We keep losing orders from garages and maintenance crews who want one thing they can work at and wheel to the job: a rolling tool cabinet with drawers and a proper worktop. They have small hand tools by the hundred, bars and torque wrenches up to 900 mm long, and a few power tools that stand 150 mm high. So I want at least ten drawers, each good for 40 kg. All in, tools and work together, call it 450 kg, with up to 200 kg of that spread over the top. The top gets oil and knocks, and should sit somewhere between 850 and 1,100 mm off the floor for standing work.

It has to fit a bay 1,350 mm long and 600 mm deep with everything that sticks out, and weigh no more than 130 kg empty so that a tail lift and two people can deliver it. One person has to get it rolling and steer it fully loaded with 200 N, on concrete with joints and drain covers, and it has to stay put when parked. It mustn't tip with any one drawer right out at full load and the others empty. Everything locks by key. A locked drawer should stand a 150 N tug, and one that's pushed shut after locking should lock itself.

We'd sell about 3,000 a year, and it has to cost us under €450 to make. We're an ordinary metal furniture firm: laser, presses and press brakes, tube bending, welding, a paint line, some machining and a small joinery shop. Outside we can get castings, turned parts, mouldings, extrusions, springs, plating, rubber, glass, foam and the usual catalogue hardware.

**Design reasoning**

**What 450 kg does to four wheels**

The cabinet weighs about 123 kg, so 573 kg rolls. A stiff steel box on uneven concrete can rock onto two diagonal wheels, and each then bears half: 573 / 2 = 287 kg, or up to 298 kg when the swivels' 38 mm of trail points inward. A 200 kg caster would fail there, so the model has 300 kg ones, still too weak by the check below, with 127 mm wheels, which also cross joints and drain covers better than small ones.

Two are rigid and two swivel, with the swivels and their brakes at the handle end. Four swivels would turn on the spot but wander on a long push. The casters stand 45 mm in from front and back, with their plates up inside the body, because the wheelbase across the depth decides when the cabinet tips.

Even so, with the top drawer out at 40 kg and the swivels trailing back, only about 65 N m would hold the cabinet down, and a 75 N tug at that drawer would tip it. So 860 mm of 90 × 10 mm steel bar, 6 kg, lies low at the back as ballast, under the rear floor beam. At 0.36 m behind the front wheels it adds 6 × 9.81 × 0.36 = 21 N m, which raises the tug to about 100 N.

**Ten drawers do not fit in one stack**

Full-width drawers in a single stack are simplest. Even with the top at the 1,100 mm limit, the opening would be about 810 mm high. One deep drawer takes about 200 mm and shallow ones take 78 mm each, which makes eight drawers.

So one full-width drawer lies on top for the long bars, and two banks stand below it: six drawers on the left and five on the right, twelve in all. Equal banks would give two trays of about 483 mm. I move the divider to the right, which gives trays 597 and 369 mm wide, for longer and shorter tools. The deepest drawer sits at the bottom right, where heavy things belong.

**Depth follows the slide**

Each drawer runs on a pair of bought ball slides, 45 mm high and 400 mm long, with 390 mm of travel and a rating of 54 kg a pair. The wide drawer weighs about 9 kg, so it puts 49 kg on them. Slides of 500 mm would need a body about 580 mm deep; with 43 mm of pulls and hanging keys in front, that breaks the 600 mm limit. Slides of 450 mm would need 530 mm, and the swivel wheels, which swing out 58 mm at front and back, would take that to 646 mm. The body is 480 mm deep.

The slides hook into windows in four hat-section uprights and two partition walls, and one blind rivet locks each. The hooks point backwards, so a slammed drawer drives them home.

**A light box with the load in its ribs**

The body is 1.21 mm steel. It has about 4 m² of sheet, and 2 mm would add 4 × 0.79 × 7.85 = 25 kg and take the cabinet to 148 kg. Stiffness comes from folds instead.

- **Header.** If the 60 mm header carries half of the worktop's 2,000 N over 1,044 mm, it sees 130 N m. With its flanges its section modulus is about 1,740 mm³, so the stress is 75 MPa.
- **Floor beams.** The partitions bring down half of both banks, about 2,450 N with the drawers' own weight. Two 32 mm hat beams of 1.9 mm steel share it. At 114 mm off centre on an 882 mm span each sees 252 N m, or about 75 MPa with the strip of floor welded to it.
- **Casters.** They bolt to 2.28 mm channels with weld nuts.

The worktop is a 20 mm maple panel. A bare steel top would be lighter, but it dents and rings under dropped parts. Wood moves across the grain, so its rear screws pass through slots.

**Two locks for twelve drawers**

Twelve cylinders would lock everything, with six times as many to buy and a key to turn at each drawer. I use two cam locks, one in each front post. Each turns a rod that runs back along the side wall, and a 10 mm crank at its end lifts a vertical bar by about 9 mm. The bar has a window for each drawer's hook. Locked, it overlaps the hook by 5 mm; raised, it clears it by about 4 mm. Unlocked, the crank stands 5 degrees past upright, so the bar's own weight holds it open.

Gravity closes the lock, so there is no spring. The hook's 20 degree ramp lets a drawer pushed in late lift the bar and latch. Each lock serves one bank, and both hold the wide drawer.

**Where a hand touches it**

An aluminium pull runs the full width of each drawer. One extrusion, cut to three lengths, drops over the front's top hem and is screwed from inside, so no screw shows from the front. The tray rims are hemmed. The steel handle tube stands clear of the right wall by 59 − 15.9 = 43 mm, room for a gloved hand.

**What 3,000 a year pays for**

The cost aim draws a line between pieces that occur once and pieces that repeat. Walls, floor, top, partitions, lock bars and the three large trays run at 3,000 a year each, so they are laser-cut and folded, without dies. Shallow trays and their fronts run at 12,000 or 15,000, uprights at 12,000, and these are blanked from coil. Hooks run at 39,000 and lock guides at 18,000, from progressive dies.

To keep the dies few, the uprights are alike end for end and fit either wall, and a hook serves either side of a drawer. Folded pieces locate each other by tabs, slots and pin holes, which keeps the welding jigs simple. Slides, casters, locks and fasteners are catalogue items.

**Order of assembly**

1. Weld the nuts to the caster channels and nut plates, the uprights to the walls, and the lock guides to the back.
2. On the floor, weld the beams, partitions, back and mullion. Each side comes in 15 mm high and drops, so that its uprights' lugs enter the floor. Rail, top and caster channels follow, then the ballast, plug-welded to the rear beam through three holes. Powder-coat the body.
3. Bolt on casters and handle. Thread in the lock rods, fit the cylinders, and drop in the lock bars from above.
4. Screw the worktop on from inside, which closes the way to the bars.
5. Hook and rivet the slides into the body. Finish each drawer at the bench, click it in and lay in its liner.

**Check against the brief**

- **Drawers:** met, 12.
- **900 mm bars:** met, 1,010 mm between the wide tray's hems.
- **150 mm tools:** met, 176 mm from liner to rim in the deep drawer.
- **40 kg a drawer:** met in the two banks, with about 45 kg on slides rated 54. Not shown for the wide drawer, which puts 49 kg on them and is 1,018 mm wide on 400 mm slides: the maker has to confirm the rating at that width, or it needs stronger slides.
- **450 kg in all:** not met yet. With the cabinet rocked onto two wheels, a centred load puts up to 298 kg on a 300 kg caster, and 298 × 580 / 573 = 302 kg once the interlock and stronger casters bring the cabinet to 130 kg. A lopsided load on a bad floor can pass the rating by more, so before release the casters need a higher one, worked out for the worst loading with the ballast in, and then tested. Their swing has only 4 mm to spare in the bay, and a deeper plate would push them inward, where the cabinet tips sooner.
- **200 kg on the top:** met when spread, with 75 MPa in the header, where DC01 can be counted on for 140 MPa.
- **Oil and knocks on the top:** not shown. The model has no lacquer on the maple yet; one has to be chosen, then tested.
- **Work height:** met, 960 mm.
- **Bay:** met. Length is 1,196 mm, from the rigid wheels to the handle. Depth is 523 mm with the keys, and 596 mm at worst, with one swivel turned out at the front and the other at the back.
- **130 kg empty:** about 123 kg as drawn; to be weighed again with the interlock and stronger casters in. The model still has the 300 kg casters, and has no interlock yet.
- **200 N to move it:** to be tested; with the cabinet at 130 kg it allows a rolling resistance of 3.5% of the weight. Starting with two wheels sunk in a gap takes 580 × 9.81 / 2 × half the gap / 63.5, which reaches 200 N at about 9 mm. The buyer has to say how wide the joints and drain slots are; wider ones need larger wheels. The handle brackets take the 200 N at 174 MPa, even with the whole force on one, and yield at 235 MPa.
- **Staying put:** two brakes, to be tested on a slope.
- **One drawer out:** met on a level floor. With the wide drawer out at 40 kg and the swivels trailing back, about 86 N m still hold the cabinet down, ballast included. That is only a 100 N tug at the top drawer. There is no interlock, and a second loaded drawer can tip it. Before release it needs an interlock across both banks that lets only one of the twelve drawers open, worked out, and tested with the ballast in. It and the stronger casters share the 7 kg left under the weight limit, and even all of it as more ballast would raise the 100 N only to about 130 N, so a hard pull can still tip it and heavy tools must still go low. That stays open: each 50 mm less travel on the wide drawer would add 49 × 9.81 × 0.05 = 24 N m, but the buyer has yet to say whether it may stop short, or the cabinet weigh more.
- **Locking by key:** met, two locks hold all twelve drawers.
- **150 N tug when locked:** met, about 55 MPa in the hook, of 140 MPa, and 40 MPa in the bar, of 235 MPa.
- **Self-locking:** to be tested. The wide drawer lifts two bars, and the push rises steeply if the ramps get rough.
- **€450:** not costed; pieces, labour and bought parts have to be priced before release. The die and laser split, two locks in place of twelve, the shared pieces and the catalogue hardware serve it; the interlock, ballast and stronger casters add to it.

design.py (build123d, millimetres) builds the pieces and their assembly, and ends with product, the parts list, where each made piece names the folder of its shop programs. Its other words: bodies: what moves as one, the first standing still; joins: how the copies of a body hold; joints: a tree, each at 0 in the pose drawn; flexible: thin and springy; stops: copies that meet at the end of a range; followers: pushed along until they touch; rolls: how it runs on the floor; order: each copy with the way it comes from, and how far; show: about six seconds of the product at work; set: formed after fitting; along: threaded on before the wire is fixed; carries: the load of its use; yearly: how many are made in a year; spec: the ratings, loads, sizes and flows of such a product. Part 1 of 2:

FILE: design.py
"""Twelve-drawer rolling tool cabinet with a wooden worktop."""
from math import ceil, radians, sin, tan

from build123d import *


# Sheet
DRAWER_T, BODY_T, FRONT_T, LOCK_T, CHANNEL_T = 0.91, 1.21, 1.52, 1.9, 2.28
BEAM_T, BAR_T, NUT_PLATE_T = LOCK_T, CHANNEL_T, CHANNEL_T
FLANGE, RELIEF = 14, 3.5  # spot-weld laps, and how far they stop short of a corner
TAB_W, LOCATOR_D = 12, 4  # tabs, and holes for the jigs' pins, set the pieces for welding
LUG_W = 40  # at each end of an upright
TAB_SLOT, LUG_SLOT = [(BODY_T + 0.25, width + 1.5) for width in (TAB_W, LUG_W)]

# Body
WIDTH, DEPTH, BASE_Z, DECK_Z = 1120, 480, 165, 940
POST, HEADER, RAIL, SILL, MULLION = 38, 60, 32, 44, 28
RAIL_Z, MULLION_X = 741, 114
LIP, LIP_RISE, LIP_RUN = 18, 13, 30  # the side walls rise beside the worktop, and the posts slope up to them
OPENING_X, INSIDE_X, BACK_Y, FLOOR_Z = WIDTH / 2 - POST, WIDTH / 2 - BODY_T, DEPTH - 2 * BODY_T, BASE_Z + SILL
BANK_H = RAIL_Z - RAIL / 2 - FLOOR_Z
HAT_W, UPRIGHT_H, UPRIGHT_INSET = 50, 710, 90
UPRIGHT_YS = UPRIGHT_INSET, DEPTH - UPRIGHT_INSET
PARTITION_XS = [MULLION_X + side * (MULLION / 2 - 1.5 * BODY_T) for side in (-1, 1)]
TAB_YS, TAB_Z, MULLION_PIN_Y = (30, 460), BANK_H - 20, 8  # the partitions' tabs, and the pin through mullion and rail
CHANNEL_W, CHANNEL_LEG, CHANNEL_FLANGE, CHANNEL_LAP, BEAM_H, BEAM_INSET = 118, 18, 20, 250, 32, 55
BEAM_X = INSIDE_X - CHANNEL_W
BALLAST_L, BALLAST_W, BALLAST_T, BALLAST_HOLE, BALLAST_PITCH = 860, 90, 10, 18, 380  # the holes are for plug welds
BADGE_W, BADGE_H, BADGE_T, BADGE_AT = 124, 26, 1, (451, 0, 909)

# Worktop
WORKTOP_L, WORKTOP_W, WORKTOP_T, WORKTOP_R, WORKTOP_CHAMFER = WIDTH - 5, DEPTH - 4, 20, 3, 1
FIXING_XS, FIXING_YS = (-420, 0, 420), (50, DEPTH - 50)
FIXING_D, FIXING_SLOT, PILOT_D, PILOT_DEPTH = 4.8, 14, 3, 16

# Drawers: each bank's slide faces, and each size's bank, height and rows
BANKS = {"Wide": (-OPENING_X, OPENING_X),
         "Left": (-OPENING_X, MULLION_X - MULLION / 2 + BODY_T),
         "Right": (MULLION_X + MULLION / 2 - BODY_T, OPENING_X)}
SIZES = {"Wide": ("Wide", 111, [0]),
         "Left": ("Left", 64, [2, 3, 4, 5, 6]), "Medium": ("Left", 107, [7]),
         "Right": ("Right", 64, [2, 3, 4, 5]), "Deep": ("Right", 185, [6])}
TOP_DRAWER_Z, PITCH, ROWS, FRONT_GAP, HEM = 877, 78, 8, 7, 7
SLIDE_DROP = 36  # from a drawer's top to its slides
ROW_ZS = [TOP_DRAWER_Z - SLIDE_DROP - row * PITCH for row in range(ROWS)]
UPRIGHT_Z = (ROW_ZS[0] + ROW_ZS[-1]) / 2  # the uprights are alike above and below this level
TRAY_D, TRAY_LIP, RIM_Z, EAR_Z = 430, 22, 30, 15
CURL_R, CURL_LEG = 2.5, 12  # the front's top hem
CURL_W = 2 * (CURL_R + FRONT_T)
PULL_OUT, PULL_H, PULL_R, RIB_R = 18, 20, 3, 1.25
PULL_T, PULL_LEG, PULL_PLAY = 1.5, 18, 0.7  # the play leaves room for the powder
PULL_HOLE, PULL_PILOT, PULL_SCREW_DROP, PULL_SCREW_PITCH = 4.2, 2.8, 11, 350  # the pitch is the most allowed
TONGUE_W, TONGUE_H, TONGUE_RUN, TONGUE_R = 210, 10, 16, 8
LINER_T, STIFFENER_H, STIFFENER_L, STIFFENER_X = 2, 7, 400, 170

# Ball slides of the 45 mm series; their mounting tabs take up a side space of 12.7 to 13.5 mm
SLIDE_L, SLIDE_H, SLIDE_W, SIDE_SPACE, SLIDE_T, SLIDE_Y, STROKE = 400, 45, 12.7, 13.2, 1.2, 25, 390
OUTER_BALLS, INNER_BALLS, BALL_R = [(5.5, -18.8), (5.5, 18.8)], [(8.5, -13.6), (8.5, 13.6)], 2.5
BUMPER, STOP, MIDDLE_WEB, ACCESS_D = 4, 3, 2.8, 20
BAYONET_L, BAYONET_H, BAYONET_GRIP, BAYONET_PLAY = 16, 13, 7, 2  # the play takes up the scatter of the uprights' pitch
THROAT = 1.7  # the hooks take coated sheet up to 1.6 mm
RIVET_D, RIVET_HOLE, RIVET_YS, RIVET_AHEAD = 4, 4.3, (55, 375), 16  # two in the tray, one ahead of the front window
BODY_RIVET_Y = UPRIGHT_INSET - RIVET_AHEAD

# Cam locks for the standard 19 mm hole, 16 across its flats
LOCK_X, BEZEL_D, BEZEL_T = WIDTH / 2 - POST / 2, 22, 3
LOCK_D, LOCK_FLATS, LOCK_PLAY, LOCK_L, PLUG_D, CLIP_T, KEY_TURN = 19, 16, 0.5, 17, 12, 0.8, 90
CLIP_L, CLIP_BOW, CLIP_SEAT = 28, 0.9, 2.6  # the bowed clip grips coated panels of 1.1 to 1.7 mm
KEY_EYE_Y, KEY_EYE_D, RING_R, RING_WIRE, RING_DROP = -32, 5, 9.5, 1.4, 11
ROD_D, ROD_Y, ROD_FLAT, ROD_BEND_R, ROD_SLOT, ROD_END_PLAY = 6.35, 21, 12, 10, 7.5, 2
ROD_L = int(BACK_Y - ROD_Y - ROD_END_PLAY)  # the back keeps the rod in its lock
CRANK, CRANK_AT, CRANK_SLOPE = 10, 400, 30
PAST_CENTRE = 5  # unlocked, the bar's weight holds the crank against the lock's stop
LIFT = CRANK * (1 - sin(radians(PAST_CENTRE)))
BAR_X = OPENING_X - SIDE_SPACE - LOCK_T / 2  # the hooks pull in line with the trays' sides
BAR_Y, BAR_OUT, BAR_IN, BAR_LEG = 447, 14, 20, 22
BAR_END = 35  # past the end guides, so that a bar thrown up against the hooks or the worktop stays in them
ARM_H, WINDOW_W, WINDOW_H = 25, 10, 32
ARM_X, ARM_Z = LOCK_X + CRANK + 4, RAIL_Z + CRANK * sin(radians(PAST_CENTRE)) + ROD_D / 2
GUIDE_RIM, GUIDE_PLAY, FINGER_W, FINGER_L = 8, 0.6, 10, 52
GUIDE_ZS = [ROW_ZS[0] + PITCH / 2 - row * PITCH for row in (ROWS, ROWS / 2, 0)]  # every hook lies between two guides
BAR_Z = GUIDE_ZS[0] - BAR_END
HOOK_H, HOOK_PLAY, BARB, OVERLAP, CREST, RAMP, RAMP_SLOPE = 24, 3, 7, 5, 1.5, 22, 20
FOOT, LOCATOR_AT = 22, 14  # welded foot of hook and guide, with a hole for die and jig

# Handle
TUBE_D, TUBE_OUT, TUBE_Z = 31.75, 59, 946
TUBE_T, CAP_T, CAP_WALL, CAP_L, CAP_TIGHT, CAP_BARBS = 1.6, 3, 2, 15, 0.7, (1, 7)
BRACKET_W, BRACKET_T, BRACKET_SLOPE, BRACKET_INSET, BRACKET_ZS, M6_HOLE = 24, 4.76, 25, 40, (860, 890), 7
BRACKET_YS = BRACKET_INSET, DEPTH - BRACKET_INSET
NUT_PLATE_W, NUT_PLATE_H, NUT_EDGE = 32, 96, 10

# Casters
WHEEL_D, WHEEL_W, HUB_D, HUB_T, SPOKES, AXLE_D, FORK_W, FORK_T = 127, 48, 112, 2.5, 6, 10, 62, 4
CASTER_X, TRAIL, RACE_Z, RACE_H, CAM_T, PEDAL_T, PEDAL_TILT = 498, 38, 68, 12, 2, 3, 33
CASTER_H, CASTER_INSET = 175, 45  # the plates sit up inside the body, hard behind the sill, for the widest stance
CASTER_YS, AXLE_Z = (CASTER_INSET, DEPTH - CASTER_INSET), WHEEL_D / 2
PLATE, PLATE_T, BOLT_PITCH, PLATE_HOLE = (105, 80), 4, (80, 60), 9  # EN 12532 top plate, holes 80 x 60

# Holes for the collars of DIN 929 weld nuts, and the thickness of DIN 6796 spring washers
M6_PILOT, M8_PILOT, M6_WASHER, M8_WASHER = 8, 10.5, 1.5, 2

ON_FLOOR = (Align.CENTER, Align.CENTER, Align.MIN)
FRONT = Plane.XZ  # x across, z up, facing the user
X, Y, Z, LEFT, OUT, DOWN = (1, 0, 0), (0, 1, 0), (0, 0, 1), (-1, 0, 0), (0, -1, 0), (0, 0, -1)


def round_corner(point, radius):
    fillet(vertices().sort_by_distance(point)[0], radius)


def fold(plane, length, t, *points):
    """Adds a folded sheet, t thick and of inside radius t, that lies left of the line through the points."""
    near = [Vector(point) for point in points]
    left = [(b - a).normalized().rotate(Axis.Z, 90) for a, b in zip(near, near[1:])]
    far = [p + (a + b) * t / (1 + a.dot(b)) for p, a, b in zip(near, left[:1] + left, left + left[-1:])]
    with BuildSketch(plane) as section:
        Polygon(*near, *far[::-1], align=None)
        for p, q, a, b in zip(near[1:], far[1:], left, left[1:]):
            inside, outside = (q, p) if a.cross(b).Z > 0 else (p, q)
            round_corner(inside, t)
            round_corner(outside, 2 * t)
    extrude(section.sketch, length, dir=plane.z_dir)


def hem(plane, length, t, radius, crown, side, leg=HEM, turn=0):
    """Adds a hem on a drawer wall, turned to one side; crown is level with its top and in line with the wall's other side."""
    outer = radius + t
    with BuildSketch(plane * Location(crown, turn) * Pos(side * outer, -outer)) as section:
        Circle(outer)
        Circle(radius, mode=Mode.SUBTRACT)
        split(bisect_by=Plane.ZX)
        with Locations((side * (radius + t / 2), -leg / 2)):
            Rectangle(t, leg)
    extrude(section.sketch, length, dir=plane.z_dir)


def hat(height, length, t, splay=0):
    """Adds an upright hat section whose flanges lie on x = 0."""
    y = HAT_W / 2
    fold(Plane.XY, length, t, (t, -y - FLANGE), (t, -y), (height, splay - y), (height, y - splay), (t, y), (t, y + FLANGE))


def block(xs, ys, zs, mode=Mode.ADD):
    with Locations((sum(xs) / 2, sum(ys) / 2, sum(zs) / 2)):
        Box(xs[1] - xs[0], ys[1] - ys[0], zs[1] - zs[0], mode=mode)


# ---- Body

def make_left_wall():
    height = DECK_Z - BASE_Z
    with BuildPart() as wall:
        fold(Plane.XY, height + LIP, BODY_T, (FLANGE + RELIEF, DEPTH), (0, DEPTH), (0, 0), (POST, 0), (POST, FLANGE))
        block((0, POST), (DEPTH - RELIEF, DEPTH), (height, height + LIP), Mode.SUBTRACT)
        block((LIP_RUN, POST), (0, FLANGE), (height, height + LIP), Mode.SUBTRACT)
        block((POST / 2, POST), (RELIEF, FLANGE), (0, CASTER_H + CHANNEL_T - BASE_Z), Mode.SUBTRACT)  # stands on the channel
        with BuildSketch(FRONT):
            Polygon((LIP_RUN, height), (LIP_RUN, height + LIP), (RELIEF, height + LIP), (RELIEF, height + LIP_RISE), align=None)
        with BuildSketch(FRONT * Pos(POST / 2, RAIL_Z - BASE_Z)):
            Circle((LOCK_D + LOCK_PLAY) / 2)
            Rectangle(LOCK_FLATS + LOCK_PLAY, POST, mode=Mode.INTERSECT)
        extrude(amount=-BODY_T, mode=Mode.SUBTRACT)
    return wall.part


def make_right_wall():
    with BuildPart() as wall:
        add(make_left_wall().mirror(Plane.YZ))
        with BuildSketch(Plane.YZ), Locations(*[(y, z - BASE_Z) for y in BRACKET_YS for z in BRACKET_ZS]):
            Circle(M6_HOLE / 2)
        extrude(amount=-BODY_T, mode=Mode.SUBTRACT)
    return wall.part


def make_back():
    with BuildPart() as back:
        Box(WIDTH - 2 * RELIEF, BODY_T, DECK_Z - BASE_Z, align=(Align.CENTER, Align.MIN, Align.MIN))
        with BuildSketch(FRONT * Pos(0, -BASE_Z)):
            with Locations(*[(x, FLOOR_Z + TAB_Z) for x in PARTITION_XS]):
                Rectangle(*TAB_SLOT)
            with Locations(*[(side * BAR_X, z + side * LOCATOR_AT) for side in (-1, 1) for z in GUIDE_ZS]):
                Circle(LOCATOR_D / 2)
        extrude(amount=-BODY_T, mode=Mode.SUBTRACT)
    return back.part


def make_back_stiffener():
    with BuildPart() as stiffener:
        hat(FLANGE, UPRIGHT_H, BODY_T)
    return stiffener.part


def tab_slots(xs, ys, slot):
    with Locations(*[(x, y, -BODY_T / 2) for x in xs for y in ys]):
        Box(*slot, BODY_T, mode=Mode.SUBTRACT)


def pan(face, rear, side_end, slot):
    """Adds a panel with slots for the uprights' ends and its flanges down; the front one, between the posts, has a return."""
    start = FLANGE + 0.5
    fold(Plane.YZ.offset(-OPENING_X), 2 * OPENING_X, BODY_T, (BACK_Y, -rear), (BACK_Y, 0), (0, 0), (0, -face), (FLANGE, -face))
    fold(FRONT.offset(-side_end), side_end - start, BODY_T, (INSIDE_X, -FLANGE), (INSIDE_X, 0), (-INSIDE_X, 0), (-INSIDE_X, -FLANGE))
    tab_slots((-OPENING_X - BODY_T / 2, OPENING_X + BODY_T / 2), UPRIGHT_YS, slot)


def make_floor():
    with BuildPart() as floor:
        pan(SILL, SILL, BACK_Y - RELIEF, LUG_SLOT)
        tab_slots(PARTITION_XS, TAB_YS, TAB_SLOT)
        for xs in (-OPENING_X, RELIEF - BEAM_X), (BEAM_X - RELIEF, OPENING_X):  # the return stops short of the casters
            block(xs, (RELIEF, FLANGE), (-SILL, BODY_T - SILL), Mode.SUBTRACT)
    return floor.part


def make_top():
    notch_x, notch_y = BAR_X - BAR_IN - 4, BAR_Y - 4
    with BuildPart() as top:
        pan(HEADER, FLANGE, notch_y, TAB_SLOT)
        for xs in (-INSIDE_X, -notch_x), (notch_x, INSIDE_X):  # the lock bars drop in here
            block(xs, (notch_y, DEPTH), (-FLANGE, 0), Mode.SUBTRACT)
        with BuildSketch():  # the rear slots let the wood swell
            with Locations(*[(x, FIXING_YS[0]) for x in FIXING_XS]):
                Circle(FIXING_D / 2)
            with Locations(*[(x, FIXING_YS[1]) for x in FIXING_XS]):
                SlotOverall(FIXING_SLOT, FIXING_D, rotation=90)
        extrude(amount=-BODY_T, mode=Mode.SUBTRACT)
    return top.part


def frame_member(width, height):
    """A channel with its ends folded back as weld laps."""
    x, z, corner = width / 2, height / 2, 2.5 * BODY_T
    with BuildPart() as member:
        fold(Plane.YZ.offset(corner - x), width - 2 * corner, BODY_T, (FLANGE, z), (0, z), (0, -z), (FLANGE, -z))
        fold(Plane.XY.offset(corner - z), height - 2 * corner, BODY_T, (-x, FLANGE), (-x, 0), (x, 0), (x, FLANGE))
    return member.part


def make_rail():
    with BuildPart() as rail:
        add(frame_member(2 * OPENING_X, RAIL))
        with Locations((MULLION_X, MULLION_PIN_Y, -RAIL / 2)):
            Hole(LOCATOR_D / 2, BODY_T)
    return rail.part


def make_mullion():
    with BuildPart() as mullion:
        add(frame_member(MULLION, BANK_H))
        with Locations((0, MULLION_PIN_Y)):
            Hole(LOCATOR_D / 2)
    return mullion.part


def partition(height):
    """Its top flange laps the other partition's, and the two are welded into a box."""
    t, rear = BODY_T, BACK_Y - RELIEF
    with BuildPart() as part:
        block((0, t), (RELIEF, rear), (RELIEF, height - RELIEF))
        fold(Plane.XY.offset(RELIEF), TAB_Z - TAB_W - RELIEF, t, (t, BACK_Y - FLANGE), (t, BACK_Y), (-FLANGE, BACK_Y))
        fold(FRONT.offset(TAB_W - TAB_YS[1]), TAB_YS[1] - TAB_YS[0] - 2 * TAB_W, t, (-FLANGE, 0), (t, 0), (t, FLANGE))
        fold(FRONT.offset(-rear), rear - FLANGE - RELIEF, t, ((MULLION + FLANGE) / 2 - t, height), (0, height), (0, height - FLANGE))
        for y in TAB_YS:
            block((0, t), (y - TAB_W / 2, y + TAB_W / 2), (-t, RELIEF))
        block((0, t), (rear, BACK_Y + t), (TAB_Z - TAB_W / 2, TAB_Z + TAB_W / 2))
        with BuildSketch(Plane.YZ), Locations(*[(0, z - FLOOR_Z) for z in ROW_ZS[2:]]):
            with Locations(*[(y, 0) for y in UPRIGHT_YS]):
                RectangleRounded(BAYONET_L, BAYONET_H, 1)
            with Locations((BODY_RIVET_Y, 0)):
                Circle(RIVET_HOLE / 2)
        extrude(amount=t, mode=Mode.SUBTRACT)
    return part.part


def make_left_partition():
    return partition(BANK_H - BODY_T)


def make_right_partition():
    return partition(BANK_H).mirror(Plane.YZ)


def make_upright():
    """Alike end for end, so that it is welded to either wall either way up."""
    face, half, shoulder = POST - BODY_T, UPRIGHT_Z - FLOOR_Z, DECK_Z - BODY_T - UPRIGHT_Z
    with BuildPart() as upright:
        hat(face, half, BODY_T)
        block((0, RELIEF), (-HAT_W, HAT_W), (UPRIGHT_H - half, half), Mode.SUBTRACT)  # clears the top's flange
        block((face - BODY_T, face), (-LUG_W / 2, LUG_W / 2), (half, shoulder))  # the upper lug carries the top, the lower passes through the floor
        block((face - BODY_T, face), (-TAB_W / 2, TAB_W / 2), (shoulder, shoulder + BODY_T))  # tab into the top
        with BuildSketch(Plane.YZ), Locations(*[(0, z - UPRIGHT_Z) for z in ROW_ZS[:ROWS // 2]]):
            RectangleRounded(BAYONET_L, BAYONET_H, 1)
            with GridLocations(2 * RIVET_AHEAD, 0, 2, 1):
                Circle(RIVET_HOLE / 2)
        with BuildSketch(FRONT * Pos(INSIDE_X - LOCK_X, RAIL_Z - UPRIGHT_Z + CRANK / 2)):
            SlotCenterToCenter(CRANK, ROD_SLOT, rotation=90)  # passes the crank, then carries the rod
        extrude(amount=POST, both=True, mode=Mode.SUBTRACT)
        mirror(about=Plane.XY)
    return upright.part


def make_caster_channel():
    t, outer, length = CHANNEL_T, CASTER_X - INSIDE_X, DEPTH - 2 * RELIEF - 2
    inner, height = outer + CHANNEL_W, FLOOR_Z - CASTER_H - BODY_T - t
    with BuildPart() as channel:
        fold(FRONT.offset(-length / 2), length, t, (outer, CHANNEL_LEG), (outer, 0), (inner, 0), (inner, height - t))
        # the flange laps the floor between the two beams
        fold(FRONT.offset(-CHANNEL_LAP / 2), CHANNEL_LAP, t, (inner, CHANNEL_LEG), (inner, height), (inner + CHANNEL_FLANGE, height))
        with Locations(*[(0, y - DEPTH / 2) for y in CASTER_YS]), GridLocations(*BOLT_PITCH, 2, 2):
            Hole(M8_PILOT / 2)
    return channel.part


def make_floor_beam():
    with BuildPart() as beam:
        hat(BEAM_H, 2 * BEAM_X, BEAM_T)
    return beam.part


def make_ballast():  # low at the back, against tipping when a drawer is out
    with BuildPart() as ballast:
        Box(BALLAST_L, BALLAST_W, BALLAST_T, align=ON_FLOOR)
        with GridLocations(BALLAST_PITCH, 0, 3, 1):
            Hole(BALLAST_HOLE / 2)
    return ballast.part


def make_weld_nut(thread, flats, height, pilot):
    with BuildPart() as nut:
        with BuildSketch():
            RegularPolygon(flats / 2, 6, major_radius=False)
        extrude(amount=height)
        with BuildSketch():
            Circle(pilot / 2 - 0.05)
        extrude(amount=-thread / 10)
        Hole(thread / 2)
    return nut.part


def make_badge():
    with BuildPart() as badge:
        with BuildSketch(FRONT):
            RectangleRounded(BADGE_W, BADGE_H, 2)
        extrude(amount=BADGE_T)
    return badge.part


def make_worktop():
    with BuildPart() as worktop:
        with BuildSketch(Plane.XY * Pos(0, DEPTH / 2)):
            RectangleRounded(WORKTOP_L, WORKTOP_W, WORKTOP_R)
        extrude(amount=WORKTOP_T)
        chamfer(worktop.edges().group_by(Axis.Z)[-1], WORKTOP_CHAMFER)
        with Locations(*[(x, y) for x in FIXING_XS for y in FIXING_YS]):
            Hole(PILOT_D / 2, PILOT_DEPTH)
    return worktop.part


# ---- Handle

def make_handle_tube():
    with BuildPart() as tube:
        with BuildSketch(FRONT):
            Circle(TUBE_D / 2)
            Circle(TUBE_D / 2 - TUBE_T, mode=Mode.SUBTRACT)
        extrude(amount=DEPTH / 2 - CAP_T, both=True)
    return tube.part


def make_handle_bracket():
    tip = Vector(TUBE_OUT, 0) + Vector(-TUBE_D / 2, BRACKET_T / 2).rotate(Axis.Z, BRACKET_SLOPE)
    knee = (0, tip.Y - tip.X * tan(radians(BRACKET_SLOPE)))
    with BuildPart() as bracket:
        fold(FRONT.offset(-BRACKET_W / 2), BRACKET_W, BRACKET_T, tip, knee, (0, BRACKET_ZS[0] - TUBE_Z - BRACKET_W / 2))
        fillet(bracket.edges().filter_by(Axis.X).group_by(Axis.Z)[0], 5)
        with Locations(*[Plane.YZ * Pos(0, z - TUBE_Z) for z in BRACKET_ZS]):
            Hole(M6_HOLE / 2)
    return bracket.part


def make_nut_plate():  # spreads a bracket's pull over the wall
    with BuildPart() as plate:
        with BuildSketch(Plane.YZ):
            with Locations((NUT_EDGE, 0)):
                RectangleRounded(NUT_PLATE_W, NUT_PLATE_H, 4, align=(Align.MAX, Align.CENTER))
            with GridLocations(0, BRACKET_ZS[1] - BRACKET_ZS[0], 1, 2):
                Circle(M6_PILOT / 2, mode=Mode.SUBTRACT)
        extrude(amount=-NUT_PLATE_T)
    return plate.part

def make_tube_cap():
    seat = TUBE_D / 2 - TUBE_T
    bore, crest, draft = seat - CAP_WALL, seat + CAP_TIGHT / 2, CAP_L * tan(radians(1))
    barbs = [point for z in CAP_BARBS for point in ((seat - 0.1, z), (crest, z + 0.5), (crest, z + 3))]
    with BuildPart() as cap:
        with BuildSketch(FRONT):
            Polygon((0, -CAP_T), (TUBE_D / 2, -CAP_T), (TUBE_D / 2, 0), (seat, 0), *barbs, (seat - 2 * draft, CAP_L),
                    (bore + draft, CAP_L), (bore, 0), (0, 0), align=None)
            round_corner((TUBE_D / 2, -CAP_T), 1)
            round_corner((bore, 0), 0.6)
        revolve()
    return cap.part


# ---- Drawers: the origin lies in the middle of the front's face, level with the slides

def span(bank):
    return BANKS[bank][1] - BANKS[bank][0]


def front_width(bank):
    return round(span(bank) - 2 * FRONT_GAP)


def gauge(size):
    return BODY_T if size == "Wide" else DRAWER_T


def underside(size):
    """The wide tray's floor stands higher than its front's edge, so that its stiffeners clear the rail."""
    return SLIDE_DROP - SIZES[size][1] + (STIFFENER_H if size == "Wide" else 0)


def pull_screws(bank):
    count = ceil(front_width(bank) / PULL_SCREW_PITCH)
    return [(i - (count - 1) / 2) * (front_width(bank) // count) for i in range(count)]

def tray(size):
    t, x, z = gauge(size), span(SIZES[size][0]) / 2 - SIDE_SPACE, underside(size)
    inner, lip, rim, back = x - RELIEF, x - FLANGE - 1, RIM_Z - 1.5 * t, TRAY_D - t - 0.1
    end = back - RELIEF
    with BuildPart() as part:
        fold(FRONT.offset(-end), end - FRONT_T - RELIEF, t, (-x, EAR_Z), (-x, z), (x, z), (x, EAR_Z))
        fold(FRONT.offset(-end), end - FLANGE, t, (-x, rim), (-x, z), (x, z), (x, rim))
        fold(Plane.YZ.offset(-inner), 2 * inner, t, (FLANGE, z), (back, z), (back, rim))
        hem(Plane.YZ.offset(-inner), 2 * inner, t, t / 2, (back - t, RIM_Z), 1)
        fold(Plane.YZ.offset(-lip), 2 * lip, t, (FRONT_T, z + TRAY_LIP), (FRONT_T, z), (FLANGE, z))
        for side in 1, -1:  # the sides' ears are spot-welded to the front and the back
            ears = [(side * (x - FLANGE), FRONT_T), (side * x, FRONT_T), (side * x, TRAY_D), (side * (x - FOOT - LOCK_T), TRAY_D)]
            fold(Plane.XY.offset(z + RELIEF), EAR_Z - z - RELIEF, t, *ears[::side])
            hem(FRONT.offset(-end), end - FLANGE, t, t / 2, (side * x, RIM_Z), -side)
        with Locations(*[Plane.YZ * Pos(y, 0) for y in RIVET_YS]):
            Hole(RIVET_HOLE / 2)
    return part.part


def front(size):
    t, width = FRONT_T, front_width(SIZES[size][0])
    low, high, end = SLIDE_DROP - SIZES[size][1], SLIDE_DROP - PULL_T, Plane.YZ.offset(-width / 2)
    with BuildPart() as part:
        block((-width / 2, width / 2), (0, t), (low + RIB_R + t, high - CURL_R - t))
        hem(end, width, t, CURL_R, (0, high), 1, CURL_LEG)
        hem(end, width, t, RIB_R, (t, low), 1, turn=180)  # the rib along the lower edge
        with Locations(*[FRONT.offset(-CURL_W) * Pos(x, SLIDE_DROP - PULL_SCREW_DROP) for x in pull_screws(SIZES[size][0])]):
            Hole(PULL_PILOT / 2, t)
    return part.part


def pull_section():
    """The extrusion: a finger grip, and a slot over the front's top hem, whose rear leg is screwed flat against the hem."""
    t, low, near, far = PULL_T, -PULL_H - TONGUE_H, -PULL_PLAY, CURL_W
    with BuildSketch() as section:
        Polygon((far + t, 0), (-PULL_OUT, 0), (-PULL_OUT, low), (t - PULL_OUT, low), (t - PULL_OUT, -t),
                (near - t, -t), (near - t, -CURL_LEG), (near, -CURL_LEG), (near, -t),
                (far, -t), (far, -PULL_LEG), (far + t, -PULL_LEG), align=None)
        round_corner((-PULL_OUT, 0), PULL_R)
        round_corner((t - PULL_OUT, -t), PULL_R - t)
        round_corner((far + t, 0), t)
    return section.sketch


def pull(bank):
    x = front_width(bank) / 2
    edge = [(TONGUE_W / 2, -PULL_H - TONGUE_H), (TONGUE_W / 2 + TONGUE_RUN, -PULL_H), (x, -PULL_H), (x, 0)]
    with BuildSketch() as outline:
        Polygon(*edge, *[(-u, v) for u, v in edge[::-1]], align=None)
        for (u, v), radius in zip(edge, (TONGUE_R, TONGUE_R, PULL_R)):
            round_corner((u, v), radius)
            round_corner((-u, v), radius)
    with BuildPart() as part:
        extrude(Plane.YZ * pull_section(), x, both=True)
        with BuildSketch(FRONT.offset(PULL_OUT)):
            Rectangle(2 * x, 2 * (PULL_H + TONGUE_H))
            add(outline.sketch, mode=Mode.SUBTRACT)
        extrude(amount=-PULL_T, mode=Mode.SUBTRACT)
        with Locations(*[FRONT.offset(-CURL_W) * Pos(u, -PULL_SCREW_DROP) for u in pull_screws(bank)]):
            Hole(PULL_HOLE / 2, PULL_T)
    return part.part


def liner(bank):
    with BuildPart() as part:
        with BuildSketch():
            RectangleRounded(round(span(bank) - 2 * SIDE_SPACE - 6), TRAY_D - 9, 5)
        extrude(amount=LINER_T)
    return part.part


def make_wide_tray(): return tray("Wide")
def make_left_tray(): return tray("Left")
def make_medium_tray(): return tray("Medium")
def make_right_tray(): return tray("Right")
def make_deep_tray(): return tray("Deep")
def make_wide_front(): return front("Wide")
def make_left_front(): return front("Left")
def make_medium_front(): return front("Medium")
def make_right_front(): return front("Right")
def make_deep_front(): return front("Deep")
def make_wide_pull(): return pull("Wide")
def make_left_pull(): return pull("Left")
def make_right_pull(): return pull("Right")
def make_wide_liner(): return liner("Wide")
def make_left_liner(): return liner("Left")
def make_right_liner(): return liner("Right")


def make_tray_stiffener():
    with BuildPart() as stiffener:
        hat(STIFFENER_H, STIFFENER_L, DRAWER_T, splay=STIFFENER_H - DRAWER_T)
    return stiffener.part


def make_hook():
    """Alike above and below, so that it serves either side of a drawer."""
    t, z, catch = LOCK_T, HOOK_H / 2, BAR_Y + BAR_T + HOOK_PLAY - TRAY_D
    with BuildPart() as hook:
        fold(Plane.XY.offset(-z), HOOK_H, t, (-t / 2, catch + RAMP), (-t / 2, 0), (FOOT, 0))
        with BuildSketch(Plane.YZ):
            with Locations((catch, z)):  # the bar drops into this notch
                RectangleRounded(BAR_T + 2 * HOOK_PLAY, 2 * BARB, 1, align=(Align.MAX, Align.CENTER))
            nose = z - (RAMP - CREST) * tan(radians(RAMP_SLOPE))
            Polygon((catch + CREST, z), (catch + RAMP, nose), (catch + RAMP, z), align=None)  # the ramp lifts the bar
            mirror(about=Plane.XZ)
        extrude(amount=t, both=True, mode=Mode.SUBTRACT)
        fillet(hook.edges().filter_by(Axis.X).filter_by_position(Axis.Y, catch + 1, DEPTH), 1)
        with Locations(FRONT * Pos(LOCATOR_AT, 0)):
            Hole(LOCATOR_D / 2)
    return hook.part



def make_slide_outer():
    with BuildPart() as outer:
        block((0, 9), (0, SLIDE_L), (-SLIDE_H / 2, SLIDE_H / 2))
        block((SLIDE_T, 9), (0, SLIDE_L - BUMPER), (-20, 20), Mode.SUBTRACT)
        with BuildSketch(FRONT), Locations(*OUTER_BALLS):
            Circle(BALL_R + 0.05)
        extrude(amount=BUMPER - SLIDE_L, mode=Mode.SUBTRACT)
        block((0, MIDDLE_WEB - 0.2), (0, STOP), (-12, 12))  # stop
        z, root = BAYONET_H / 2 - 0.25, -BAYONET_PLAY - 4
        with Locations(*[(0, y - SLIDE_Y + BAYONET_L / 2) for y in UPRIGHT_YS]):  # the hooks point back, the way a drawer is slammed
            block((-THROAT, 0), (root, -BAYONET_PLAY), (-z, z))
            block((-THROAT - SLIDE_T, -THROAT), (root, BAYONET_GRIP), (-z, z))
        with Locations(Plane.YZ * Pos(BODY_RIVET_Y - SLIDE_Y, 0)):
            Hole(RIVET_HOLE / 2)
    return outer.part


def make_slide_middle():
    with BuildPart() as middle:
        block((MIDDLE_WEB, 11.5), (0, SLIDE_L - BUMPER), (-16.8, 16.8))
        block((MIDDLE_WEB + SLIDE_T, 11.5), (0, SLIDE_L - BUMPER - STOP), (-15.6, 15.6), Mode.SUBTRACT)
        with BuildSketch(FRONT), Locations(*OUTER_BALLS, *INNER_BALLS):
            Circle(BALL_R)
        extrude(amount=BUMPER - SLIDE_L)
        for zs in (-12, -6), (6, 12):  # stops, which pass either side of the rivet's head
            block((SLIDE_T + 0.2, MIDDLE_WEB), (STROKE / 2 + STOP, STROKE / 2 + 2 * STOP), zs)
        block((MIDDLE_WEB, 7), (0, STOP), (-4, 4))
        with Locations(Plane.YZ * Pos(BODY_RIVET_Y - SLIDE_Y, 0)):  # for the riveter's nose
            Hole(ACCESS_D / 2)
    return middle.part


def make_slide_inner():
    with BuildPart() as inner:
        block((5, SLIDE_W), (0, SLIDE_L - BUMPER - STOP), (-12.4, 12.4))
        block((5, SLIDE_W - SLIDE_T), (0, SLIDE_L), (-10, 10), Mode.SUBTRACT)
        with BuildSketch(FRONT), Locations(*INNER_BALLS):
            Circle(BALL_R + 0.05)
        extrude(amount=-SLIDE_L, mode=Mode.SUBTRACT)
        with BuildSketch(Plane.XY * Pos(0, STROKE / 2 + STOP)):  # sprung release lever, whose ramp rides in over the middle's stop
            Polygon((5, 0), (SLIDE_W, 0), (SLIDE_W, 30), (5, STOP), align=None)
        extrude(amount=4, both=True)
        with Locations(*[(0, y - SLIDE_Y) for y in RIVET_YS]):
            block((SLIDE_W, SIDE_SPACE), (-8, 8), (-6, 6))  # mounting tab
            block((5, SIDE_SPACE - SLIDE_T), (-7, 7), (-5, 5), Mode.SUBTRACT)
        with Locations(*[Plane.YZ * Pos(y - SLIDE_Y, 0) for y in RIVET_YS]):
            Hole(RIVET_HOLE / 2)
    return inner.part


# ---- Locks

def make_lock_rod():
    run, neck = CRANK / tan(radians(CRANK_SLOPE)), ROD_FLAT + 1.2 * ROD_D
    with BuildPart() as rod:
        with BuildLine():
            FilletPolyline((0, neck), (0, CRANK_AT), (CRANK, CRANK_AT + run), (CRANK, ROD_L), radius=ROD_BEND_R)
        with BuildSketch(FRONT.offset(-neck)) as wire:
            Circle(ROD_D / 2)
        sweep()
        with BuildSketch(FRONT.offset(-ROD_FLAT)) as flat:
            Rectangle(0.4 * ROD_D, 1.96 * ROD_D)
        extrude(amount=ROD_FLAT)
        loft([flat.sketch, wire.sketch])
    return rod.part


def lock_bar(*sizes):
    """An angle that hangs by its arm on the crank, with a window for each drawer's hook."""
    arm, rows = ARM_Z - BAR_Z, [row for size in sizes for row in SIZES[size][2]]
    with BuildPart() as bar:
        fold(Plane.XY, GUIDE_ZS[-1] + BAR_END - BAR_Z, BAR_T, (-BAR_OUT, 0), (BAR_IN, 0), (BAR_IN, BAR_LEG))
        block((BAR_X - ARM_X, 0), (0, BAR_T), (arm, arm + ARM_H))
        with BuildSketch(FRONT), Locations(*[(0, ROW_ZS[row] + HOOK_H / 2 - OVERLAP - BAR_Z) for row in rows]):
            RectangleRounded(WINDOW_W, WINDOW_H, 1, align=(Align.CENTER, Align.MAX))
        extrude(amount=-BAR_T, mode=Mode.SUBTRACT)
    return bar.part


def make_left_lock_bar():
    return lock_bar("Wide", "Left", "Medium")


def make_right_lock_bar():
    return lock_bar("Wide", "Right", "Deep").mirror(Plane.YZ)


def make_bar_guide():
    """Its foot lies on the back; its finger passes the pull on a locked drawer into the rear upright."""
    back, face = BACK_Y - BAR_Y, BAR_X - OPENING_X
    with BuildPart() as guide:
        fold(Plane.YZ.offset(face), BAR_IN + GUIDE_RIM - face, LOCK_T, (back, -FOOT), (back, 0), (-GUIDE_RIM, 0))
        block((face, face + FINGER_W), (-FINGER_L, 0), (-LOCK_T, 0))
        fillet(guide.edges().filter_by(Axis.Z).filter_by_position(Axis.Y, -DEPTH, 0), 3)
        with BuildSketch():  # open toward the wall, so that the bar's arm drops through
            Polygon((face, 0), (BAR_IN, 0), (BAR_IN, BAR_LEG), (BAR_IN - BAR_T, BAR_LEG), (BAR_IN - BAR_T, BAR_T), (face, BAR_T), align=None)
            offset(amount=GUIDE_PLAY, kind=Kind.INTERSECTION)
        extrude(amount=-LOCK_T, mode=Mode.SUBTRACT)
        corners = guide.edges().filter_by(Axis.Z).filter_by_position(Axis.Y, -1, BAR_LEG + 1).sort_by_distance((BAR_IN - BAR_T, BAR_T))
        fillet(corners[0], BAR_T)  # inside the bar's bend
        fillet(corners[1:], 1)
        with Locations(FRONT * Pos(0, -LOCATOR_AT)):
            Hole(LOCATOR_D / 2)
    return guide.part


def make_lock_housing():
    with BuildPart() as housing:
        with BuildSketch(FRONT):
            Circle(BEZEL_D / 2)
        extrude(amount=BEZEL_T)
        chamfer(housing.edges().sort_by(Axis.Y)[0], 1.5)
        with BuildSketch(FRONT):
            Circle(LOCK_D / 2)
            Rectangle(LOCK_FLATS, LOCK_D, mode=Mode.INTERSECT)
        extrude(amount=-LOCK_L)
        with BuildSketch(FRONT.offset(-BODY_T)), GridLocations(LOCK_FLATS, 0, 2, 1):
            Rectangle(2, LOCK_D)  # grooves for the clip
        extrude(amount=BODY_T - CLIP_SEAT, mode=Mode.SUBTRACT)
        with Locations(FRONT):
            Hole(PLUG_D / 2)
    return housing.part


def make_lock_plug():
    with BuildPart() as plug:
        with BuildSketch(FRONT.offset(BEZEL_T)):
            Circle(PLUG_D / 2 - 0.05)
        extrude(amount=-BEZEL_T - ROD_Y)
        with BuildSketch(FRONT.offset(-LOCK_L - 0.1)):
            Circle(LOCK_FLATS / 2)
        extrude(amount=-14)
        block((-1, 1), (-BEZEL_T, LOCK_L), (-4, 4), Mode.SUBTRACT)
        with BuildSketch(FRONT.offset(-ROD_Y)):  # drives the rod's flat
            Rectangle(0.4 * ROD_D + 0.2, 2 * ROD_D + 0.2, rotation=PAST_CENTRE)
        extrude(amount=-ROD_FLAT, mode=Mode.SUBTRACT)
    return plug.part


def make_lock_clip():
    """A bowed fork, drawn free: its crown bears in the housing's grooves and its ends press on the post."""
    end = CLIP_L / 2
    with BuildPart() as clip:
        with BuildSketch(Plane.YZ):
            with BuildLine():
                for y in 0, -CLIP_T:
                    ThreePointArc((y - CLIP_BOW, -end), (y, 0), (y - CLIP_BOW, end))
                for z in -end, end:
                    Line((-CLIP_BOW, z), (-CLIP_BOW - CLIP_T, z))
            make_face()
        extrude(amount=13, both=True)
        block((1 - LOCK_FLATS / 2, LOCK_FLATS / 2 - 1), (-CLIP_SEAT, 1), (-end, LOCK_D / 2), Mode.SUBTRACT)
    return clip.part


def make_key_bow():
    with BuildPart() as bow:
        with BuildSketch(Plane.YZ):
            with Locations((11, 0)):
                RectangleRounded(31, 22, 8)
            Circle(KEY_EYE_D / 2, mode=Mode.SUBTRACT)
        extrude(amount=2, both=True)
    return bow.part


def make_key_blade():
    root, tip = 26.5, LOCK_L - KEY_EYE_Y
    with BuildPart() as blade:
        with BuildSketch(Plane.YZ):
            bitting = [(tip - 3 - 2 * i, 4 - 1.5 * (i % 2)) for i in range(7)]
            Polygon((root, 4), (root, -4), (tip - 3, -4), (tip, 0), *bitting, align=None)
        extrude(amount=1, both=True)
    return blade.part


def make_key_ring():
    with BuildPart() as ring:
        Torus(RING_R, RING_WIRE / 2, rotation=(90, 0, 0))
    return ring.part


# ---- Casters: the origin is level with the axle

def caster_plate():
    with BuildSketch(Plane.XY.offset(CASTER_H - AXLE_Z)) as plate:
        RectangleRounded(*PLATE, 8)
        with GridLocations(*BOLT_PITCH, 2, 2):
            Circle(PLATE_HOLE / 2, mode=Mode.SUBTRACT)
    extrude(plate.sketch, -PLATE_T)


def fork(*outline):
    """Adds two legs of this outline under a bridge, rounded about the axle."""
    with BuildSketch(FRONT) as leg:
        Polygon(*outline, align=None)
        Circle(13)
        Circle(AXLE_D / 2, mode=Mode.SUBTRACT)
    extrude(leg.sketch, FORK_W / 2, both=True)
    gap, top = FORK_W / 2 - FORK_T, max(z for x, z in outline)
    block((-WHEEL_D, WHEEL_D), (-gap, gap), (-AXLE_Z, top - FORK_T), Mode.SUBTRACT)


def make_rigid_fork():
    top = CASTER_H - AXLE_Z
    with BuildPart() as part:
        fork((-26, top), (-25, 28), (-12, -5), (12, -5), (25, 28), (26, top))
        caster_plate()
    return part.part


def make_swivel_plate():
    with BuildPart() as part:
        caster_plate()
        with BuildSketch(Plane.XY.offset(RACE_Z + RACE_H)):
            Circle(32)
        extrude(until=Until.NEXT)
        with Locations((0, 0, RACE_Z)):  # kingpin
            Cylinder(8, RACE_H, align=ON_FLOOR)
    return part.part


def make_swivel_fork():
    with BuildPart() as part:
        with Locations((-TRAIL, 0, RACE_Z)):  # ball race
            Cylinder(39, RACE_H - 0.1, align=ON_FLOOR)
        fillet(part.edges().filter_by(GeomType.CIRCLE), 4)
        fork((-63, RACE_Z + FORK_T), (-43, 35), (-10, -8), (13, 0), (14, RACE_Z + FORK_T))
        with BuildSketch(FRONT.offset(FORK_W / 2)):  # the brake's cam plate
            Polygon((-11, 8), (13, 8), (14, 46), (24, 62), (24, 88), (13, 96), (13, 65), (-6, 65), align=None)
        extrude(amount=CAM_T)
        with Locations((-TRAIL, 0, RACE_Z)):
            Hole(8.05, RACE_H)
    return part.part


def make_brake_pedal():
    with BuildPart() as pedal:
        with BuildSketch(FRONT):
            Polygon((-48, -4), (0, -13), (48, -4), (48, 9), (0, 13), (-48, 9), align=None)
            Circle(AXLE_D / 2 + 0.1, mode=Mode.SUBTRACT)
        extrude(amount=PEDAL_T)
        for xs in (-48, -28), (28, 48):  # treads
            block(xs, (-16, 0), (7, 10))
    return pedal.part


def make_axle(extra=0):
    with BuildPart() as axle:
        with BuildSketch(FRONT.offset(-FORK_W / 2)):
            Circle(AXLE_D / 2)
        extrude(amount=FORK_W + extra)
        with BuildSketch(FRONT.offset(FORK_W / 2 + extra), FRONT.offset(-FORK_W / 2 - 7)):
            RegularPolygon(8.5, 6, major_radius=False, rotation=45)
        extrude(amount=7)
    return axle.part


def make_tyre():
    with BuildPart() as tyre:
        Cylinder(WHEEL_D / 2, WHEEL_W, rotation=(90, 0, 0))
        fillet(tyre.edges().filter_by(GeomType.CIRCLE), 6)
        with BuildSketch(FRONT.offset(WHEEL_W / 2), FRONT.offset(-WHEEL_W / 2)):
            Circle(HUB_D / 2)
        extrude(amount=14, both=True, mode=Mode.SUBTRACT)
        with BuildSketch(FRONT):
            RegularPolygon(18, 6)
        extrude(amount=WHEEL_W, both=True, mode=Mode.SUBTRACT)
    return tyre.part


def make_hub():
    with BuildSketch() as swirl:
        with BuildLine():
            ThreePointArc((49, -1), (42, 17), (27, 28))
            ThreePointArc((27, 28), (19, 25), (18, 17))
            ThreePointArc((18, 17), (33, 9), (49, -1))
        make_face()
        with BuildLine():
            ThreePointArc((52, 6), (42, 29), (20, 37))
            Line((20, 37), (17, 32))
            ThreePointArc((17, 32), (38, 26), (52, 6))
        make_face()
    with BuildPart() as hub:
        with BuildSketch(FRONT.offset(WHEEL_W / 2 - HUB_T), FRONT.offset(-WHEEL_W / 2)):
            Circle(HUB_D / 2)
            with PolarLocations(0, SPOKES):
                add(swirl.sketch, mode=Mode.SUBTRACT)
        extrude(amount=HUB_T)
        with BuildSketch(FRONT):
            RegularPolygon(18, 6)
        extrude(amount=WHEEL_W / 2, both=True)
        with Locations(FRONT):
            Cylinder(15, FORK_W - 2 * FORK_T - 0.4)
            Hole(AXLE_D / 2 + 0.05)
    return hub.part


# ---- Fasteners

def make_screw(thread, length, head_d, head_h, socket=0, hexagon=False):
    with BuildPart() as screw:
        with BuildSketch():
            RegularPolygon(head_d / 2, 6, major_radius=False) if hexagon else Circle(head_d / 2)
        extrude(amount=head_h)
        with Locations((0, 0, -length)):
            Cylinder(thread / 2, length, align=ON_FLOOR)
        if socket:
            with BuildSketch(Plane.XY.offset(head_h)):
                RegularPolygon(socket / 2, 6, major_radius=False)
            extrude(amount=-head_h / 2, mode=Mode.SUBTRACT)
    return screw.part


def make_washer(bore, outside, t):  # conical, and flat once its screw is tight
    with BuildPart() as washer:
        Cylinder(outside / 2, t, align=ON_FLOOR)
        Hole(bore / 2)
    return washer.part


def make_rivet(sheet):
    """A blind rivet as set, through this sheet and a slide's member."""
    r, grip = RIVET_D / 2, sheet + SLIDE_T
    with BuildPart() as rivet:
        with BuildSketch(FRONT):
            with BuildLine():
                RadiusArc((r / 2, 1.3), (2 * r, 0), 7)
                Polyline((2 * r, 0), (r, 0), (r, -grip), (1.4 * r, -grip), (1.4 * r, -grip - 2), (r / 2, -grip - 3.5), (r / 2, 1.3))
            make_face()
        revolve()
    return rivet.part


# ---- Places

DRAWERS = [(size, bank, row) for size, (bank, height, rows) in SIZES.items() for row in rows]


def drawers(size=None, bank=None):
    return [Pos(sum(BANKS[b]) / 2, 0, ROW_ZS[row]) for s, b, row in DRAWERS if size in (s, None) and bank in (b, None)]


def copies(places, piece, shift=Location()):
    return [place * shift * piece for place in places]


SLIDES = [Pos(x, SLIDE_Y, ROW_ZS[row]) * Rot(0, turn, 0) for size, bank, row in DRAWERS for x, turn in zip(BANKS[bank], (0, 180))]
RIVETS = [slide * Pos(SIDE_SPACE, y - SLIDE_Y) * Rot(0, 90, 0) for slide in SLIDES for y in RIVET_YS]
PULL_SCREWS = [place * Pos(x, CURL_W + PULL_T, SLIDE_DROP - PULL_SCREW_DROP) for bank in BANKS for place in drawers(bank=bank) for x in pull_screws(bank)]

BARS = {"Left": Pos(-BAR_X, 0), "Right": Pos(BAR_X, 0) * Rot(0, 180, 0)}
HOOKS = [Pos(0, TRAY_D, ROW_ZS[row]) * BARS[side] for size, bank, row in DRAWERS for side in BARS if bank in (side, "Wide")]
LOCKS = [Pos(x, 0, RAIL_Z) for x in (-LOCK_X, LOCK_X)]
KEYS = [lock * Pos(0, KEY_EYE_Y, -drop) * Rot(tilt, 0, 0) for drop, tilt in ((0, 0), (2 * RING_DROP, -90)) for lock in LOCKS]
RIGID, SWIVEL = [[Pos(x, y, AXLE_Z) for y in CASTER_YS] for x in (-CASTER_X, CASTER_X)]
TRAILING = [place * Pos(TRAIL, 0) for place in SWIVEL]
CASTER_BOLTS = [place * bolt * Pos(0, 0, CASTER_H - AXLE_Z) for place in RIGID + SWIVEL for bolt in GridLocations(*BOLT_PITCH, 2, 2)]
HANDLE_SCREWS = [Pos(WIDTH / 2, y, z) * Rot(0, 90, 0) for y in BRACKET_YS for z in BRACKET_ZS]
TUBE = Pos(WIDTH / 2 + TUBE_OUT, DEPTH / 2, TUBE_Z)

ENDS = (-1, Rot()), (1, Rot(0, 0, 180))
FLIP = Rot(180, 0, 0)

if __name__ == "__main__":
    floors = {size: [place * Pos(0, TRAY_D / 2, underside(size) + gauge(size)) for place in drawers(size)] for size in SIZES}
    assembly = Compound(children=[
        Pos(-WIDTH / 2, 0, BASE_Z) * make_left_wall(),  # Left wall-1
        Pos(WIDTH / 2, 0, BASE_Z) * make_right_wall(),  # Right wall-1
        Pos(0, BACK_Y, BASE_Z) * make_back(),  # Back-1
        Pos(sum(BANKS["Left"]) / 2, BACK_Y, FLOOR_Z) * Rot(0, 0, -90) * make_back_stiffener(),  # Back stiffener-1
        Pos(0, 0, FLOOR_Z) * make_floor(),  # Floor-1
        Pos(0, 0, DECK_Z) * make_top(),  # Top-1
        Pos(0, 0, RAIL_Z) * make_rail(),  # Rail-1
        Pos(MULLION_X, 0, FLOOR_Z + BANK_H / 2) * make_mullion(),  # Mullion-1
        Pos(BANKS["Left"][1], 0, FLOOR_Z) * make_left_partition(),  # Left partition-1
        Pos(BANKS["Right"][0], 0, FLOOR_Z) * make_right_partition(),  # Right partition-1
        *copies([Pos(side * INSIDE_X, y, UPRIGHT_Z) * turn for side, turn in ENDS for y in UPRIGHT_YS], make_upright()),  # Upright
        *copies([Pos(side * CASTER_X, DEPTH / 2, CASTER_H) * turn for side, turn in ENDS], make_caster_channel()),  # Caster channel
        *copies([Pos(-BEAM_X, y, FLOOR_Z - BODY_T) for y in (BEAM_INSET, DEPTH - BEAM_INSET)], make_floor_beam(), Rot(0, 90, 0)),  # Floor beam
        Pos(0, DEPTH - BEAM_INSET, FLOOR_Z - BODY_T - BEAM_H - BALLAST_T) * make_ballast(),  # Ballast-1
        *copies(CASTER_BOLTS, make_weld_nut(8, 14, 6.5, M8_PILOT), Pos(0, 0, CHANNEL_T)),  # Caster nut
        Pos(BADGE_AT) * make_badge(),  # Badge-1

        Pos(0, 0, DECK_Z) * make_worktop(),  # Worktop-1
        *copies([Pos(x, y, DECK_Z - BODY_T) for y in FIXING_YS for x in FIXING_XS], make_screw(4.2, 16, 8, 3), FLIP),  # Worktop screw

        TUBE * make_handle_tube(),  # Handle tube-1
        *copies([Pos(WIDTH / 2, y, TUBE_Z) for y in BRACKET_YS], make_handle_bracket()),  # Handle bracket
        *copies([TUBE * turn for side, turn in ENDS], make_tube_cap(), Pos(0, CAP_T - DEPTH / 2) * Rot(-90, 0, 0)),  # Tube cap
        *copies(HANDLE_SCREWS, make_washer(6.4, 14, M6_WASHER), Pos(0, 0, BRACKET_T)),  # Handle washer
        *copies(HANDLE_SCREWS, make_screw(6, 16, 10.5, 3.3, socket=4), Pos(0, 0, BRACKET_T + M6_WASHER)),  # Handle screw
        *copies([Pos(INSIDE_X, y, sum(BRACKET_ZS) / 2) * turn for y, turn in zip(BRACKET_YS, (Rot(), FLIP))], make_nut_plate()),  # Nut plate
        *copies(HANDLE_SCREWS, make_weld_nut(6, 11, 5, M6_PILOT), FLIP * Pos(0, 0, BODY_T + NUT_PLATE_T)),  # Handle nut

        *copies(drawers("Wide"), make_wide_tray()),  # Wide tray
        *copies(drawers("Left"), make_left_tray()),  # Left tray
        *copies(drawers("Medium"), make_medium_tray()),  # Medium tray
        *copies(drawers("Right"), make_right_tray()),  # Right tray
        *copies(drawers("Deep"), make_deep_tray()),  # Deep tray
        *copies(drawers("Wide"), make_wide_front()),  # Wide front
        *copies(drawers("Left"), make_left_front()),  # Left front
        *copies(drawers("Medium"), make_medium_front()),  # Medium front
        *copies(drawers("Right"), make_right_front()),  # Right front
        *copies(drawers("Deep"), make_deep_front()),  # Deep front
        *copies(drawers(bank="Wide"), make_wide_pull(), Pos(0, 0, SLIDE_DROP)),  # Wide pull
        *copies(drawers(bank="Left"), make_left_pull(), Pos(0, 0, SLIDE_DROP)),  # Left pull
        *copies(drawers(bank="Right"), make_right_pull(), Pos(0, 0, SLIDE_DROP)),  # Right pull
        *copies(PULL_SCREWS, make_screw(3.5, 6.5, 6.6, 2.6), Rot(-90, 0, 0)),  # Pull screw
        *copies(floors["Wide"], make_wide_liner()),  # Wide liner
        *copies(floors["Left"] + floors["Medium"], make_left_liner()),  # Left liner
        *copies(floors["Right"] + floors["Deep"], make_right_liner()),  # Right liner
        *copies([floors["Wide"][0] * Pos(x, -STIFFENER_L / 2, -gauge("Wide")) for x in (-STIFFENER_X, STIFFENER_X)], make_tray_stiffener(), Rot(-90, 0, 90)),  # Tray stiffener
        *copies(HOOKS, make_hook()),  # Hook
        *copies(SLIDES, make_slide_outer()),  # Slide outer
        *copies(SLIDES, make_slide_middle()),  # Slide middle
        *copies(SLIDES, make_slide_inner()),  # Slide inner
        *copies(RIVETS[:4], make_rivet(BODY_T), Pos(0, 0, BODY_T)),  # Long rivet
        *copies(SLIDES, make_rivet(BODY_T), Pos(SLIDE_T, BODY_RIVET_Y - SLIDE_Y) * Rot(0, 90, 0)),  # Long rivet
        *copies(RIVETS[4:], make_rivet(DRAWER_T), Pos(0, 0, DRAWER_T)),  # Rivet

        *copies(LOCKS, make_lock_housing()),  # Lock housing
        *copies(LOCKS, make_lock_plug()),  # Lock plug
        *copies(LOCKS, make_lock_clip(), Pos(0, CLIP_SEAT)),  # Lock clip
        *copies(KEYS, make_key_bow()),  # Key bow
        *copies(KEYS, make_key_blade()),  # Key blade
        *copies(LOCKS, make_key_ring(), Pos(0, KEY_EYE_Y, -RING_DROP)),  # Key ring
        *copies(LOCKS, make_lock_rod(), Pos(0, ROD_Y) * Rot(0, -PAST_CENTRE, 0)),  # Lock rod
        Pos(-BAR_X, BAR_Y, BAR_Z) * make_left_lock_bar(),  # Left lock bar-1
        Pos(BAR_X, BAR_Y, BAR_Z) * make_right_lock_bar(),  # Right lock bar-1
        *copies([Pos(0, BAR_Y, z) * place for place in BARS.values() for z in GUIDE_ZS], make_bar_guide()),  # Bar guide

        *copies(RIGID, make_rigid_fork()),  # Rigid fork
        *copies(RIGID, make_axle()),  # Rigid axle
        *copies(SWIVEL, make_swivel_plate()),  # Swivel plate
        *copies(TRAILING, make_swivel_fork()),  # Swivel fork
        *copies(TRAILING, make_axle(CAM_T + PEDAL_T)),  # Swivel axle
        *copies(TRAILING, make_brake_pedal(), Pos(0, -FORK_W / 2 - CAM_T) * Rot(0, -PEDAL_TILT, 0)),  # Brake pedal
        *copies(RIGID + TRAILING, make_tyre()),  # Tyre
        *copies(RIGID + TRAILING, make_hub()),  # Hub
        *copies(CASTER_BOLTS, make_washer(8.4, 18, M8_WASHER), FLIP * Pos(0, 0, PLATE_T)),  # Caster washer
        *copies(CASTER_BOLTS, make_screw(8, 16, 13, 5.3, hexagon=True), FLIP * Pos(0, 0, PLATE_T + M8_WASHER)),  # Caster bolt
    ])


# ---- How it holds together, moves and is put together

def names(piece, *numbers):
    return [f"{piece}-{n}" for n in numbers]


def put(what, way=None, travel=30, **more):
    return {"put": [what] if isinstance(what, str) else what, **({"from": way, "travel": travel} if way else {}), **more}


def join(how, these, *those):
    return [[a, b, how] for a in these for b in those]


def made(material, finish, *pieces):
    return {name: {"folder": name.lower().replace(" ", "_"), "material": material, "finish": finish} for name in pieces}


def bought(unit, parts):
    return {name: {"bought": unit, "material": material, "finish": finish, "grams": grams} for name, (material, finish, grams) in parts.items()}


def joint(name, kind, on, at, axis, **more):
    return {"name": name, "type": kind, "on": on, "moves": name, "at": tuple(at.position), "axis": axis, **more}


STAGE = [0, STROKE / 2]  # each moving member of a slide gives half the stroke
bodies, joins, joints, stops, followers, carries = {"cabinet": ["Floor-1"]}, [], [], [], [], []
caster_steps, lock_steps, slide_steps, drawer_steps = [], [], [], []
